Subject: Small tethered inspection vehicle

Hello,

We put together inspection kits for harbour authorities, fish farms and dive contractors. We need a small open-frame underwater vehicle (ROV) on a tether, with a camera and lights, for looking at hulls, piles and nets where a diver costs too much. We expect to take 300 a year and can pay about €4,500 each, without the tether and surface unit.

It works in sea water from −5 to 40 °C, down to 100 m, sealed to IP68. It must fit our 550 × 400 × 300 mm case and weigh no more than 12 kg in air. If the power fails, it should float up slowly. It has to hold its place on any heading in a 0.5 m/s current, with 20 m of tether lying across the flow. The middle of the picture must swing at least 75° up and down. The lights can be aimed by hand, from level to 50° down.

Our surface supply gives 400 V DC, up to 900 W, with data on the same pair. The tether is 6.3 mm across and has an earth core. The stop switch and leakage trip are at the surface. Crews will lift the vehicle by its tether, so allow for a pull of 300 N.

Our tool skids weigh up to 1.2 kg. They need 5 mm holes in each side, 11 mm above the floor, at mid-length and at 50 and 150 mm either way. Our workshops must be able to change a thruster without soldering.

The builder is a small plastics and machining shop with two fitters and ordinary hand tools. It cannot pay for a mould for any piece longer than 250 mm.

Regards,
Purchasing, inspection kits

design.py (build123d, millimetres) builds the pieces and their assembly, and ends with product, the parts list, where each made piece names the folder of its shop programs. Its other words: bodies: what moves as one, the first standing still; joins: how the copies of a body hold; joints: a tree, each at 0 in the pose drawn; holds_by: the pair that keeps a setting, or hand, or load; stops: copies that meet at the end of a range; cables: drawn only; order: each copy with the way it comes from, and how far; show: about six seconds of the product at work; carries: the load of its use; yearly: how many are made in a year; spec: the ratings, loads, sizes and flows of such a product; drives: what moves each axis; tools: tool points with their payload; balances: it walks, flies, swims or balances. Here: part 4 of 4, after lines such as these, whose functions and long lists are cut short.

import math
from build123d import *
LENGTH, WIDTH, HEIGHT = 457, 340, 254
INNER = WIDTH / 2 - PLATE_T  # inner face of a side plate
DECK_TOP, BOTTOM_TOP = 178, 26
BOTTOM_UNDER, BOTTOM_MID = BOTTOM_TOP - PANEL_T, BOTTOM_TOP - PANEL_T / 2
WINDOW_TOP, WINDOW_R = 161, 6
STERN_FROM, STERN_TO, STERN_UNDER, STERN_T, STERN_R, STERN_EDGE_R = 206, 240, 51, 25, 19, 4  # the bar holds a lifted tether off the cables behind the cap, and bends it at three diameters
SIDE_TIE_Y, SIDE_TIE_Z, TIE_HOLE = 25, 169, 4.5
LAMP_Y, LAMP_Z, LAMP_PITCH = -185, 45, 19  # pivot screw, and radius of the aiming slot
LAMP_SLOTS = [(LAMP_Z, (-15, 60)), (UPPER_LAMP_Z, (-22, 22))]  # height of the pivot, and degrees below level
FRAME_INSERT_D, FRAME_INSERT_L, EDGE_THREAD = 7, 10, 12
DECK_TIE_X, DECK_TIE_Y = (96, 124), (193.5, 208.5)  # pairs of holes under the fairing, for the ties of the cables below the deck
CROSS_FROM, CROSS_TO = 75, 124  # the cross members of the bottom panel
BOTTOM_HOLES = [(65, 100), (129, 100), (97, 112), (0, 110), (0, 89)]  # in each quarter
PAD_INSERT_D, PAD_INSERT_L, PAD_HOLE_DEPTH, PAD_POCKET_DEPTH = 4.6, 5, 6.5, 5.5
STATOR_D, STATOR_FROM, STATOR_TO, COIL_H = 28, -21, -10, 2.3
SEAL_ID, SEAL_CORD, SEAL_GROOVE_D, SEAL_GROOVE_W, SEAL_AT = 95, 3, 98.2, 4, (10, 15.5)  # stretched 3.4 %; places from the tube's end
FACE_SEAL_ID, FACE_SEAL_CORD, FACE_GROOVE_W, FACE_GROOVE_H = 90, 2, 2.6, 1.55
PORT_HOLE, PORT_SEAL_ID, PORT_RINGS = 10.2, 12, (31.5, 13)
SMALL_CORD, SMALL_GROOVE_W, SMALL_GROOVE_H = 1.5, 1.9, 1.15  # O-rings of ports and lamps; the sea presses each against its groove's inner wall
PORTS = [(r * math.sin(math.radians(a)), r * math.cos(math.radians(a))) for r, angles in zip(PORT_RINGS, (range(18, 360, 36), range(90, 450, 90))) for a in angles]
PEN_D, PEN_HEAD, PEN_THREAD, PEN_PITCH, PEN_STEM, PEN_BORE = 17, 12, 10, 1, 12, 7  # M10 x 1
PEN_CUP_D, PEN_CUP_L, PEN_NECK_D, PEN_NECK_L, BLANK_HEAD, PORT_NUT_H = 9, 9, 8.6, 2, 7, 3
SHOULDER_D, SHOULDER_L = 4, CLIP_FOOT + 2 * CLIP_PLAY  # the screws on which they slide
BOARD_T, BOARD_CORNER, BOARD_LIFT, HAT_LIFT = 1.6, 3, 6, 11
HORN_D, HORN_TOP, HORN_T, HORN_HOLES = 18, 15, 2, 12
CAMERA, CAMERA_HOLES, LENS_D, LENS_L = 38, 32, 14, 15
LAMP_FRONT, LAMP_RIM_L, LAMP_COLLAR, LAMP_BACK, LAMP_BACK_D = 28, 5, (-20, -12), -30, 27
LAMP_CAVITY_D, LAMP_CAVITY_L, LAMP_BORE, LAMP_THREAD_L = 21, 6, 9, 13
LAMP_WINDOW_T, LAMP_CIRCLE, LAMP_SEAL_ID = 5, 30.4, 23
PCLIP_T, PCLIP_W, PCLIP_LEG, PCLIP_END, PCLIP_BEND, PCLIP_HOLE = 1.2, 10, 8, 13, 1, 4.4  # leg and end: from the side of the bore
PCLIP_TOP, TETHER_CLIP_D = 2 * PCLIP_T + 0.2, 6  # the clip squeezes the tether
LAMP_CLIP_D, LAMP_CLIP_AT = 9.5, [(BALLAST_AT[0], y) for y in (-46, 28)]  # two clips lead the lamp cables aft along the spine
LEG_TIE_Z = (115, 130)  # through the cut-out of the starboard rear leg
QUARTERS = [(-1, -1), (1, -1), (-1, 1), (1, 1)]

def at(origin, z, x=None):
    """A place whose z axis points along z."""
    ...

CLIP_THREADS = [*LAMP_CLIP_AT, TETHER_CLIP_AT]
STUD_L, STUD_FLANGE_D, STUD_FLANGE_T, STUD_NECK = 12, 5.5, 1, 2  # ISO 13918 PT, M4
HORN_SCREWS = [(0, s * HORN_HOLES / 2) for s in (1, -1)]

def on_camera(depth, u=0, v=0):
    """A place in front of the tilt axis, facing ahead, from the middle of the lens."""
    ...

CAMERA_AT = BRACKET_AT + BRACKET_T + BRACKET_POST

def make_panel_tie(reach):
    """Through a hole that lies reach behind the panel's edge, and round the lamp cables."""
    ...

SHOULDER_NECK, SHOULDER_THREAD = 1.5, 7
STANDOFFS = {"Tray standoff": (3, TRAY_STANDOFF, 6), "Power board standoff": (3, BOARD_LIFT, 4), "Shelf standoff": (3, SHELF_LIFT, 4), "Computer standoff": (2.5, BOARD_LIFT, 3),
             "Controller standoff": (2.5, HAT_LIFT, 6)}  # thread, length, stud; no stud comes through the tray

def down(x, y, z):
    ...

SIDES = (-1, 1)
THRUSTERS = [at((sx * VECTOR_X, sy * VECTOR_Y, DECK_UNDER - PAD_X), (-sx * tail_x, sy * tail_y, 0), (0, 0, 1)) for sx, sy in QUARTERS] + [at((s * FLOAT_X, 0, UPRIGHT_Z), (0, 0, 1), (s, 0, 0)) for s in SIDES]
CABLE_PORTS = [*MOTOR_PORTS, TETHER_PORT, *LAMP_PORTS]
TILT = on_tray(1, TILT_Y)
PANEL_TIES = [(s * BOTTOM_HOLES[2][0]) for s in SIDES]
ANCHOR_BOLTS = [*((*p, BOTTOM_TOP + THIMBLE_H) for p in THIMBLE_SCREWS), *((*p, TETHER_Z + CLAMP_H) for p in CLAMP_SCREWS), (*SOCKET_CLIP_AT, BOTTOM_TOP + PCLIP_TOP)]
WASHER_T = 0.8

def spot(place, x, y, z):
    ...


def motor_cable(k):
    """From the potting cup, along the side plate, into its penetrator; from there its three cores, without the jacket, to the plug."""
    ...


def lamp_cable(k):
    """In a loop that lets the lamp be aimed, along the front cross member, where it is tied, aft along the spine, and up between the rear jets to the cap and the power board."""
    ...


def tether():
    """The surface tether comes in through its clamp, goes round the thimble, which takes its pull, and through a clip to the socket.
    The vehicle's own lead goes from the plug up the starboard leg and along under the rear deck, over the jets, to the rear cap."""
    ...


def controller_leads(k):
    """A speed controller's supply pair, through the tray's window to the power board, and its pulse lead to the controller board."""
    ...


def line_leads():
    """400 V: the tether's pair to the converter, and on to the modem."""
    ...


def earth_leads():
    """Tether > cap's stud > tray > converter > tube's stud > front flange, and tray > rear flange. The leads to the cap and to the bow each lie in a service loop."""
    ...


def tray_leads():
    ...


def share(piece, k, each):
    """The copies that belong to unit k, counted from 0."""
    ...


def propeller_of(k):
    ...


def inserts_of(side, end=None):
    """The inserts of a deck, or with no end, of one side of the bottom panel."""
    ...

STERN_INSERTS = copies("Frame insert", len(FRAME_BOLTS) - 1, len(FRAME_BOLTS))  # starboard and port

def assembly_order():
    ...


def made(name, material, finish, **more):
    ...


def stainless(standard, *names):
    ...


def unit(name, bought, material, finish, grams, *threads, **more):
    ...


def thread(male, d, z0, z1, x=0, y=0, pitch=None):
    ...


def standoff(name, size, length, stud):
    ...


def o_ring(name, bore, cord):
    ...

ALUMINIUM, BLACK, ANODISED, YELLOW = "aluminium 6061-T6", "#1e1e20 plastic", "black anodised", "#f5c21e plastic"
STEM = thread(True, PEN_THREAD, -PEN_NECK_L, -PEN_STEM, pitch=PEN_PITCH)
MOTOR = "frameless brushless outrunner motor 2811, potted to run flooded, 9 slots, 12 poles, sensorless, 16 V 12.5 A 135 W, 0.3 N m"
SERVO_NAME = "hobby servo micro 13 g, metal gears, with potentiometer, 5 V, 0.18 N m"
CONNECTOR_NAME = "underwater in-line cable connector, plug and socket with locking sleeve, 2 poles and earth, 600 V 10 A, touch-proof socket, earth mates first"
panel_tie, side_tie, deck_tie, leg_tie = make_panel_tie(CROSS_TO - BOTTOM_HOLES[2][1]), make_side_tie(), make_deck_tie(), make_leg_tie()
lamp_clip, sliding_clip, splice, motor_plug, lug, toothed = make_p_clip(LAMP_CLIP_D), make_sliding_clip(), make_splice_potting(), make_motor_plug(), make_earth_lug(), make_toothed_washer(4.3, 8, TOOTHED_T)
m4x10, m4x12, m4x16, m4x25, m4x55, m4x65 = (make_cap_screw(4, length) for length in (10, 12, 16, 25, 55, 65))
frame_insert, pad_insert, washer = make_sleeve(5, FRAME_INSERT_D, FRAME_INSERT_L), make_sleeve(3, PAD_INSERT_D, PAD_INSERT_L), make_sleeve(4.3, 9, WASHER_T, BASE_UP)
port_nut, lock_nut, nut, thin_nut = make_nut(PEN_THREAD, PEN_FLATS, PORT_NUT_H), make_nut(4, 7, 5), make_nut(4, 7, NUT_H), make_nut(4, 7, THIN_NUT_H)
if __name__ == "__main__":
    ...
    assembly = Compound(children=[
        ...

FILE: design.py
        *[down(x, y, BOTTOM_UNDER - WASHER_T) * lock_nut for x, y, _ in ANCHOR_BOLTS],  # Lock nut
        *[Pos(x + PCLIP_LEG + LAMP_CLIP_D / 2, y, BOTTOM_TOP) * Rot(0, 0, 180) * lamp_clip for x, y in LAMP_CLIP_AT],  # Lamp cable clip
        *[Pos(*p, BOTTOM_TOP + PCLIP_TOP) * washer for p in CLIP_THREADS],  # Cable clip washer
        *[Pos(*p, BOTTOM_TOP + PCLIP_TOP + WASHER_T) * m4x12 for p in CLIP_THREADS],  # Cable clip screw
        *[at((x, -CROSS_TO, BOTTOM_UNDER), (1, 0, 0), (0, 1, 0)) * panel_tie for x in PANEL_TIES],  # Panel cable tie
        at((0, -CROSS_TO, BOTTOM_UNDER), (1, 0, 0), (0, 1, 0)) * make_panel_tie(CROSS_TO - BOTTOM_HOLES[3][1]),  # Middle cable tie-1
        *[at((s * INNER, sy * SIDE_TIE_Y, WINDOW_TOP), (0, -s, 0), (s, 0, 0)) * side_tie for s, sy in QUARTERS],  # Side cable tie
        *[at((s * x, 0, 0), (1, 0, 0), (0, 1, 0)) * deck_tie for s in SIDES for x in DECK_TIE_X],  # Deck cable tie
        *[Pos(0, 0, z) * leg_tie for z in LEG_TIE_Z],  # Leg cable tie
    ])

product = {
    "name": "Open-frame inspection ROV, underwater",
    "yearly": 300,
    "pieces": {
        **made("Side plate", "HDPE", "#2a2a2d plastic"), **made("Deck panel", "HDPE", "#2a2a2d plastic"), **made("Bottom panel", "HDPE", "#2a2a2d plastic"), **made("Stern bar", "HDPE", "#2a2a2d plastic"),
        **made("Cradle", ALUMINIUM, ANODISED), **made("Housing clip", ALUMINIUM, ANODISED), **made("Sliding clip", ALUMINIUM, ANODISED), **made("Ballast", "stainless steel 316", "stainless steel"),
        **made("Fairing", "ASA", YELLOW), **made("Fairing post", "ABS", BLACK), **made("Foam core", "foam", "#d9cfa8 plastic"),  # the foam is rigid closed-cell urethane of a subsea grade, 200 kg/m3
        **made("Duct", "PC", BLACK), **made("Duct liner", "PC", BLACK), **made("Thruster base", "PC", BLACK), **made("Nose cone", "PC", BLACK), **made("Tail cone", "PC", BLACK),
        **made("Right-hand propeller", "PC", YELLOW), **made("Left-hand propeller", "PC", YELLOW),
        **made("Rotor base", "stainless steel 316", "stainless steel"), **made("Flux ring", "stainless steel 430", "black paint"),  # the ring is coated all over, and touches no other metal
        **made("Rotor shaft", "stainless steel 316", "stainless steel"), **made("Shaft collar", "stainless steel 316", "stainless steel"),
        **made("Pressure tube", ALUMINIUM, ANODISED), **made("Seal flange", ALUMINIUM, ANODISED), **made("Dome", "PC", "clear"), **made("Dome ring", ALUMINIUM, ANODISED), **made("Rear cap", ALUMINIUM, ANODISED),
        **made("Penetrator", ALUMINIUM, ANODISED, threads=[STEM]), **made("Blank plug", ALUMINIUM, ANODISED, threads=[STEM]),
        **made("Tray", "aluminium 5052-H32", "aluminium"), **made("Controller shelf", "aluminium 5052-H32", "aluminium"), **made("Heat shoe", "aluminium 6063-T6", "aluminium"),  # bare, to pass heat
        **made("Tray ring", "acetal (POM)", BLACK), **made("Bulkhead", "aluminium 5052-H32", "aluminium"),
        **made("Tray rod", ALUMINIUM, "aluminium"), **made("Controller strap", "PA12", BLACK), **made("Camera bracket", "PA12", BLACK),
        **made("Power board", "FR4", "green plastic"), **made("Controller board", "FR4", "green plastic"),
        **made("Lamp body", ALUMINIUM, ANODISED, threads=[thread(False, PEN_THREAD, LAMP_BACK, LAMP_BACK + LAMP_THREAD_L, pitch=PEN_PITCH)]),
        **made("Lamp window", "PC", "clear"), **made("Reflector", ALUMINIUM, "polished aluminium"), **made("Lamp saddle", "PA12", BLACK), **made("Tether thimble", "acetal (POM)", BLACK), **made("Tether clamp", "PA12", BLACK),
        # Every stainless screw that goes into wet aluminium is fitted with barrier paste.
        **stainless("ISO7380 M5x16", "Frame bolt, nylon patch"), **stainless("ISO7380 M3x6", "Propeller screw, nylon patch"), **stainless("ISO4026 M3x4", "Collar screw, nylon patch"),
        **stainless("ISO4762 M2x6", "Servo screw", "Horn screw, nylon patch", "Window screw"), **stainless("ISO4762 M2x8", "Probe screw"), **stainless("ISO4762 M2.5x6", "Controller screw"),
        **stainless("ISO4762 M3x6", "Module screw", "Power board screw"), **stainless("ISO4762 M3x8", "Strap screw", "Shelf screw"), **stainless("ISO4762 M3x12", "Cap screw", "Bulkhead screw"),
        **stainless("ISO4762 M3x14", "Short mount screw, nylon patch"), **stainless("ISO4762 M3x16", "Mount screw, nylon patch", "Clip screw"),
        **stainless("ISO4762 M3x20", "Frame screw", "Lamp screw, nylon patch"), **stainless("ISO4762 M3x30", "Long cap screw"), **stainless("ISO4762 M4x10", "Earth screw, nylon patch"),
        **stainless("ISO4762 M4x12", "Cable clip screw"), **stainless("ISO4762 M4x16", "Cradle screw"), **stainless("ISO4762 M4x25", "Ballast screw", "P-clip screw", "Wedge screw, nylon patch"), **stainless("ISO4762 M4x55", "Thimble screw"),
        **stainless("TAPPING 2.5x20", "Fairing screw"), **stainless("TAPPING 2.2x9.5", "Arm screw", "Nose screw"), **stainless("TAPPING 2.2x6.5", "Camera screw"),
        **stainless("ISO7089 M4", "Ballast washer", "Anchor washer", "Cable clip washer", "Wedge washer"), **stainless("ISO10511 M4", "Lock nut"),
        **stainless("ISO4762 M4x65", "Clamp screw"), **stainless("ISO4032 M4", "Earth nut"), **stainless("ISO4035 M4", "Wedge nut"),
        **unit("Wedge spring", "six disc springs DIN 2093 A, 8 x 4.2 x 0.4, 210 N, as three nested pairs", "spring steel", "blackened steel", 0.7, flexible=True),
        **unit("Earth stud", "weld stud M4 x 12, ISO 13918 PT, aluminium AlMg3", "aluminium 5052-H32", "aluminium", 0.4, thread(True, 4, STUD_NECK, STUD_L)),
        **unit("Shoulder screw", f"shoulder screw {SHOULDER_D} x {SHOULDER_L}, M3, A4, with nylon patch", "stainless steel 316", "stainless steel", 2.1, thread(True, 3, -SHOULDER_NECK, -SHOULDER_THREAD)),
        **unit("Key pin", "slotted spring pin ISO 8752 2.5 x 8, A4", "stainless steel 316", "stainless steel", 0.2, flexible=True),
        **unit("Shoe pin", "slotted spring pin ISO 8752 3 x 10, A2", "stainless steel 304", "stainless steel", 0.33, flexible=True),
        **unit("Toothed washer", "serrated lock washer DIN 6798 A 4.3, A2", "stainless steel 304", "stainless steel", 0.12),
        **unit("Frame insert", "knurled heat-set insert M5 x 10, knurl 7.5 for a hole of 7, stainless", "stainless steel 316", "stainless steel", 1.5, thread(False, 5, 0, -FRAME_INSERT_L)),
        **unit("Pad insert", "knurled heat-set insert M3 x 5, knurl 5 for a hole of 4.6, stainless", "stainless steel 316", "stainless steel", 0.4, thread(False, 3, 0, -PAD_INSERT_L)),
        **unit("Port nut", "thin panel nut M10x1, hexagon 13, 3 thick, brass", "brass", "nickel", 1.8, thread(False, PEN_THREAD, 0, PORT_NUT_H, pitch=PEN_PITCH)),
        **{name: standoff(name, *sizes)[name] for name, sizes in STANDOFFS.items()},
        **o_ring("Radial O-ring", SEAL_ID, SEAL_CORD), **o_ring("Face O-ring", FACE_SEAL_ID, FACE_SEAL_CORD), **o_ring("Port O-ring", PORT_SEAL_ID, SMALL_CORD), **o_ring("Lamp O-ring", LAMP_SEAL_ID, SMALL_CORD),
        **unit("Locking cord", "nylon cord 2 mm with a moulded pull tab", "PA6", BLACK, 1.7), **unit("Earth lug", "bare ring terminal 2.5 mm2, M4", "copper, tinned", "tin", 1.2),
        **unit("Anode washer", "serrated lock washer DIN 6798 A 10.5, A2", "stainless steel 304", "stainless steel", 1), **unit("Anode", "zinc pencil anode 12 x 25, renewable, on an M10 x 1 plug", "zinc", "zinc", 26, STEM),
        **unit("Cable potting", "marine epoxy potting resin", "epoxy", BLACK, 0.8), **unit("Lamp cable potting", "marine epoxy potting resin", "epoxy", BLACK, 1.1), **unit("Splice potting", "marine epoxy potting resin", "epoxy", BLACK, 2.2),
        **unit("Bush", "flanged plain bush 5 x 7 x 5, flange 11, plastic", "acetal with solid lubricant", "dark grey plastic", 0.22),  # a grade that does not swell in water
        **unit("Motor stator", MOTOR, "copper on silicon steel, epoxy potted", "#2f6b45 paint", 50),
        **unit("Motor magnet ring", MOTOR, "neodymium, epoxy coated", "#38383a paint", 16),
        **unit("Speed controller", "brushless speed controller ESC, reversible, 7 to 26 V, 30 A, back-EMF sensing, with a 3-pole motor header", "circuit board in a sleeve", "blue plastic", 18),
        **unit("Motor plug", "pluggable screw terminal, keyed, 3 poles, 5 mm pitch, 16 A", "pa66", "green plastic", 5),
        **unit("Network plug", "RJ45 plug with boot", "PC", "blue plastic", 3), **unit("Camera plug", "USB-A plug, moulded on the camera's lead", "pvc", BLACK, 6),
        **unit("Heat pad", "heat-conducting gap pad 25 x 25 x 6.5, 3 W/mK, self-adhesive", "silicone rubber", "grey rubber", 11),
        **unit("Power converter", "isolated DC-DC converter module 400 V to 15 V, 900 W, with input fuse, earth terminal, current limit and thermal cut-out", "aluminium case, potted", "aluminium", 210),
        **unit("Tether modem", "power-line Ethernet modem module with 400 V coupler, fed from the line through its own fuse, 3 W", "circuit board in a case", "grey plastic", 45),
        **unit("Computer", "single-board computer 85 x 56, 5 V 5 W", "circuit board", "green plastic", 46),
        **unit("Camera", "USB board camera 38 x 38, 1080p, M12 lens, 5 V 1 W", "circuit board and glass", BLACK, 17),
        **unit("Tilt servo case", SERVO_NAME, "pa6, glass-filled", BLACK, 12.7),
        **unit("Tilt servo output", SERVO_NAME, "aluminium", "aluminium", 2.5, *[thread(False, 2, HORN_TOP, HORN_TOP - HORN_T - 1.5, x, y) for x, y in HORN_SCREWS]),
        **unit("Depth sensor", "pressure and temperature sensor 30 bar, I2C, 3.3 V, in an M10 x 1 body", "aluminium, anodised", "red anodised", 8, STEM),
        **unit("Relief valve", "pressure relief and vent valve M10 x 1", "aluminium, anodised", "red anodised", 12, STEM),
        **unit("Leak probe", "water leak probe, with a mounting hole", "circuit board and sponge", "blue plastic", 0.7),
        **unit("LED module", "LED module with driver on a notched 20 mm metal-core board, 12 to 24 V, 10 W, 1200 lm, PWM input, thermal cut-back", "aluminium", "#f4eec0 plastic", 3),
        **unit("Tether socket", CONNECTOR_NAME, "polyurethane and stainless steel", BLACK, 20), **unit("Tether plug", CONNECTOR_NAME, "polyurethane and stainless steel", BLACK, 10),
        **unit("Socket clip", "nylon P-clip 12 mm, 10 wide, M4, black", "pa6", BLACK, 1, flexible=True), **unit("Tether clip", "nylon P-clip 6 mm, 10 wide, M4, black", "pa6", BLACK, 0.65, flexible=True),
        **unit("Lamp cable clip", "nylon P-clip 9.5 mm, 10 wide, M4, black", "pa6", BLACK, 0.85, flexible=True),
        **{name: entry for tie in ("Panel cable tie", "Middle cable tie", "Side cable tie") for name, entry in unit(tie, "cable tie 2.5 x 100, nylon, 80 N", "pa66", BLACK, 0.3, flexible=True).items()},
        **{name: entry for tie in ("Deck cable tie", "Leg cable tie") for name, entry in unit(tie, "cable tie 2.5 x 150, nylon, 80 N", "pa66", BLACK, 0.35, flexible=True).items()},
    },
    "bodies": {
        "frame": [],
        **{f"propeller {k + 1}": [propeller_of(k), *share("Propeller screw, nylon patch", k, 2),
                                  *[f"{piece}-{k + 1}" for piece in ("Rotor base", "Flux ring", "Motor magnet ring", "Rotor shaft", "Shaft collar", "Collar screw, nylon patch")]] for k in range(6)},
        "camera": ["Tilt servo output-1", "Camera bracket-1", "Camera-1", *share("Horn screw, nylon patch", 0, 2), *share("Camera screw", 0, 4)],
        **{f"lamp {n}": [*[f"{piece}-{n}" for piece in ("Lamp body", "LED module", "Reflector", "Lamp O-ring", "Lamp window", "Lamp saddle")], *share("Window screw", n - 1, 3),
                         *share("Lamp screw, nylon patch", n - 1, 2), f"Penetrator-{len(CABLE_PORTS) + n}", f"Port O-ring-{len(PORTS) + n}", f"Lamp cable potting-{2 + n}"] for n in (1, 2)},
    },
    "joins": [
        # The inserts are pressed in hot, and the plastic flows round their knurls
        *[[insert, f"Deck panel-{k + 1}", "press"] for k, (side, end) in enumerate(QUARTERS) for insert in inserts_of(side, end)],
        *[[insert, "Bottom panel-1", "press"] for side in SIDES for insert in inserts_of(side)],
        *[[insert, "Stern bar-1", "press"] for insert in STERN_INSERTS],
        *[[insert, f"Duct-{k + 1}", "press"] for k in range(6) for insert in share("Pad insert", k, 4)],
        *[[bush_copy, f"Thruster base-{k + 1}", "press"] for k in range(6) for bush_copy in share("Bush", k, 2)],
        *[[f"{a}-{n}", f"{b}-{n}", how] for n in range(1, 7) for a, b, how in (
            ("Duct liner", "Duct", "glue"), ("Tail cone", "Duct", "glue"), ("Motor stator", "Thruster base", "glue"), ("Splice potting", "Thruster base", "glue"),
            ("Motor magnet ring", "Flux ring", "glue"), ("Flux ring", "Rotor base", "glue"), ("Rotor shaft", "Rotor base", "press"), ("Motor plug", "Speed controller", "press"))],
        # The resin is poured round the cable, and seals to its jacket as well as to the penetrator
        *[[resin, f"Penetrator-{k + 1}", "glue"] for k, resin in enumerate([*share("Cable potting", 0, 7), *share("Lamp cable potting", 0, 4)])],
        *[[f"LED module-{n}", f"Lamp body-{n}", "glue"] for n in (1, 2)],
        *[[piece, f"Fairing-{k + 1}", "glue"] for k in range(4) for piece in (f"Foam core-{k + 1}", *share("Fairing post", k, 4))],
        # The studs are welded on by capacitor discharge, the tube's with an angle gun, and masked for the anodising.
        ["Earth stud-1", "Rear cap-1", "weld"], ["Earth stud-2", "Pressure tube-1", "weld"],
        *[[pin, f"Heat shoe-{2 - k}", "press"] for k in range(2) for pin in share("Shoe pin", k, 2)], *[[f"Key pin-{n}", f"Seal flange-{n}", "press"] for n in (1, 2)],
        ["Network plug-1", "Computer-1", "snap"], ["Camera plug-1", "Computer-1", "press"], ["Heat pad-1", "Tray-1", "glue"],
        ["Socket clip-1", "Tether socket-1", "clamp"],
        # Each cable tie goes through a hole and round the cables, and locks on its own ratchet
        *[[tie, "Bottom panel-1", "tie"] for tie in (*share("Panel cable tie", 0, 2), "Middle cable tie-1")],
        *[[f"Side cable tie-{k + 1}", f"Side plate-{k % 2 + 1}", "tie"] for k in range(4)], *[[tie, "Side plate-1", "tie"] for tie in share("Leg cable tie", 0, 2)],
        *[[tie, f"Deck panel-{k + 3}", "tie"] for k in range(2) for tie in share("Deck cable tie", k, 2)],
    ],
    "joints": [
        *[{"name": f"thruster {k + 1}", "type": "hinge", "on": "frame", "moves": f"propeller {k + 1}", "at": spot(t, 0, 0, STATOR_FROM), "axis": tuple(Plane(t).z_dir)} for k, t in enumerate(THRUSTERS)],
        {"name": "camera tilt", "type": "hinge", "on": "frame", "moves": "camera", "at": spot(TILT, 0, 0, HORN_TOP - 5), "axis": [1, 0, 0], "range": [-90, 90]},
        # Each lamp is aimed by hand, and its two screws then clamp it to the side plate.
        *[{"name": f"lamp {n} aim", "type": "hinge", "on": "frame", "moves": f"lamp {n}", "at": [s * INNER, LAMP_Y, LAMP_Z], "axis": [1, 0, 0], "range": list(LAMP_SLOTS[0][1]),
           "holds_by": [f"Lamp saddle-{n}", f"Side plate-{n}"]} for n, s in enumerate(SIDES, 1)],
    ],
    "stops": [{"joint": f"lamp {n} aim", "at": end, "between": [f"Lamp screw, nylon patch-{2 * n}", f"Side plate-{n}"]} for n in (1, 2) for end in LAMP_SLOTS[0][1]],
    "drives": [
        *[{"joint": f"thruster {n}", "by": [f"Motor stator-{n}", f"Motor magnet ring-{n}"], "rated": 0.3, "peak": 0.37, "speed": 4200 * 6, "brake": False} for n in range(1, 7)],
        {"joint": "camera tilt", "by": ["Tilt servo case-1", "Tilt servo output-1"], "rated": 0.06, "peak": 0.18, "speed": 400, "brake": False},
    ],
    "tools": [{"on": "Camera-1", "at": spot(TILT * on_camera(CAMERA_AT), 0, 0, BOARD_T + LENS_L), "payload_kg": 0}],  # the camera only looks
    "carries": [{"on": ["Bottom panel-1"], "newtons": 12}],  # 1.2 kg of tools, in place of the ballast
    "balances": True,
    # Heat: up to 95 W from converter (68 W, on heat paste), speed controllers and boards > tray > two heat shoes, each wedged on the tube with 250 to 450 N by its sprung screw > sea.
    #   The motors run flooded, and the lamps' bodies lie in the water.
    # Rails:
    #   400 V DC, 2.5 A: surface supply (its stop switch and leakage trip cut all drives) > tether > its socket > the vehicle's plug > rear cap > orange pair > converter's screw terminals > orange link > modem.
    #   Earth: the tether's third core > the cap's stud > the tray's upper screw > converter's case > the tube's stud > front flange; and the tray's lower screw > rear flange.
    #     The anodising is masked under each toothed washer, round the studs, and in the tube's bore. The anode has its own washer, and carries no earth lead.
    #   15 V, 60 A: converter > red and black leads, laid side by side > power board > six 20 A fuses > red XT30 pairs (1 mm2, silicone) > speed controllers (30 A each) > motor plugs > cables > stators
    #     (10 A each at full thrust, 12.5 A peak; the controller reads the shunt and eases the thrusters to hold the sum at 50 A, for the surface supply's sake).
    #   15 V, 2 x 0.7 A: power board, fused > lamp cables, with the dimming pulse > LED modules.
    #   5 V, 3 A: power board > grey link > controller board > header > computer > USB lead > camera; and > three-core ribbon > tilt servo (0.8 A stalled).
    #   3.3 V, 0.1 A: controller board > its gyro and compass (130 mm from the 60 A studs; what is left of their field is taken off by the shunt's reading), and grey leads > depth sensor (I2C) and leak probe.
    #   Signals: modem > blue network lead > computer > header UART > controller > six white pulse leads > speed controllers, which stop when the pulses do.
    "cables": [*[lead for k in range(6) for lead in motor_cable(k)], *lamp_cable(0), *lamp_cable(1), *tether(), *line_leads(), *earth_leads(), *[lead for k in range(6) for lead in controller_leads(k)], *tray_leads()],
    "order": assembly_order(),  # the cables are laid in their clips last, as the ties go on
    "show": [
        {"light": True, "seconds": 0.5},
        {"move": {"thruster 5": -1080, "thruster 6": 1080, "camera tilt": 50}, "seconds": 1.5},  # dive, looking down
        {"move": {"thruster 1": 1440, "thruster 2": 1440, "thruster 3": 1440, "thruster 4": 1440, "camera tilt": 0}, "seconds": 1.5},  # run ahead
        {"move": {"thruster 1": 2520, "thruster 2": 360, "thruster 3": 2520, "thruster 4": 360, "camera tilt": -55}, "seconds": 1.5},  # turn to port, looking up
        {"move": {"thruster 5": 0, "thruster 6": 0, "camera tilt": 0}, "seconds": 1.5},  # rise
    ],
    "spec": {"size": [WIDTH, LENGTH / 2 + STERN_TO, HEIGHT], "grams": 10750, "depth_m": 100, "volts": 400, "watts": 900, "ip": 68, "use": "underwater, sea water", "celsius": [-5, 40], "ambient": 40,
             "loads": [{"on": "Tether thimble-1", "newtons": 300, "way": [0, 1, 0]}, {"on": "Tether clamp-2", "newtons": 300, "way": [0, 0, 1]},
                       {"on": "Stern bar-1", "newtons": 424, "way": [0, -0.707, 0.707]}]},  # hauled or lifted by its tether, at three times its weight
}
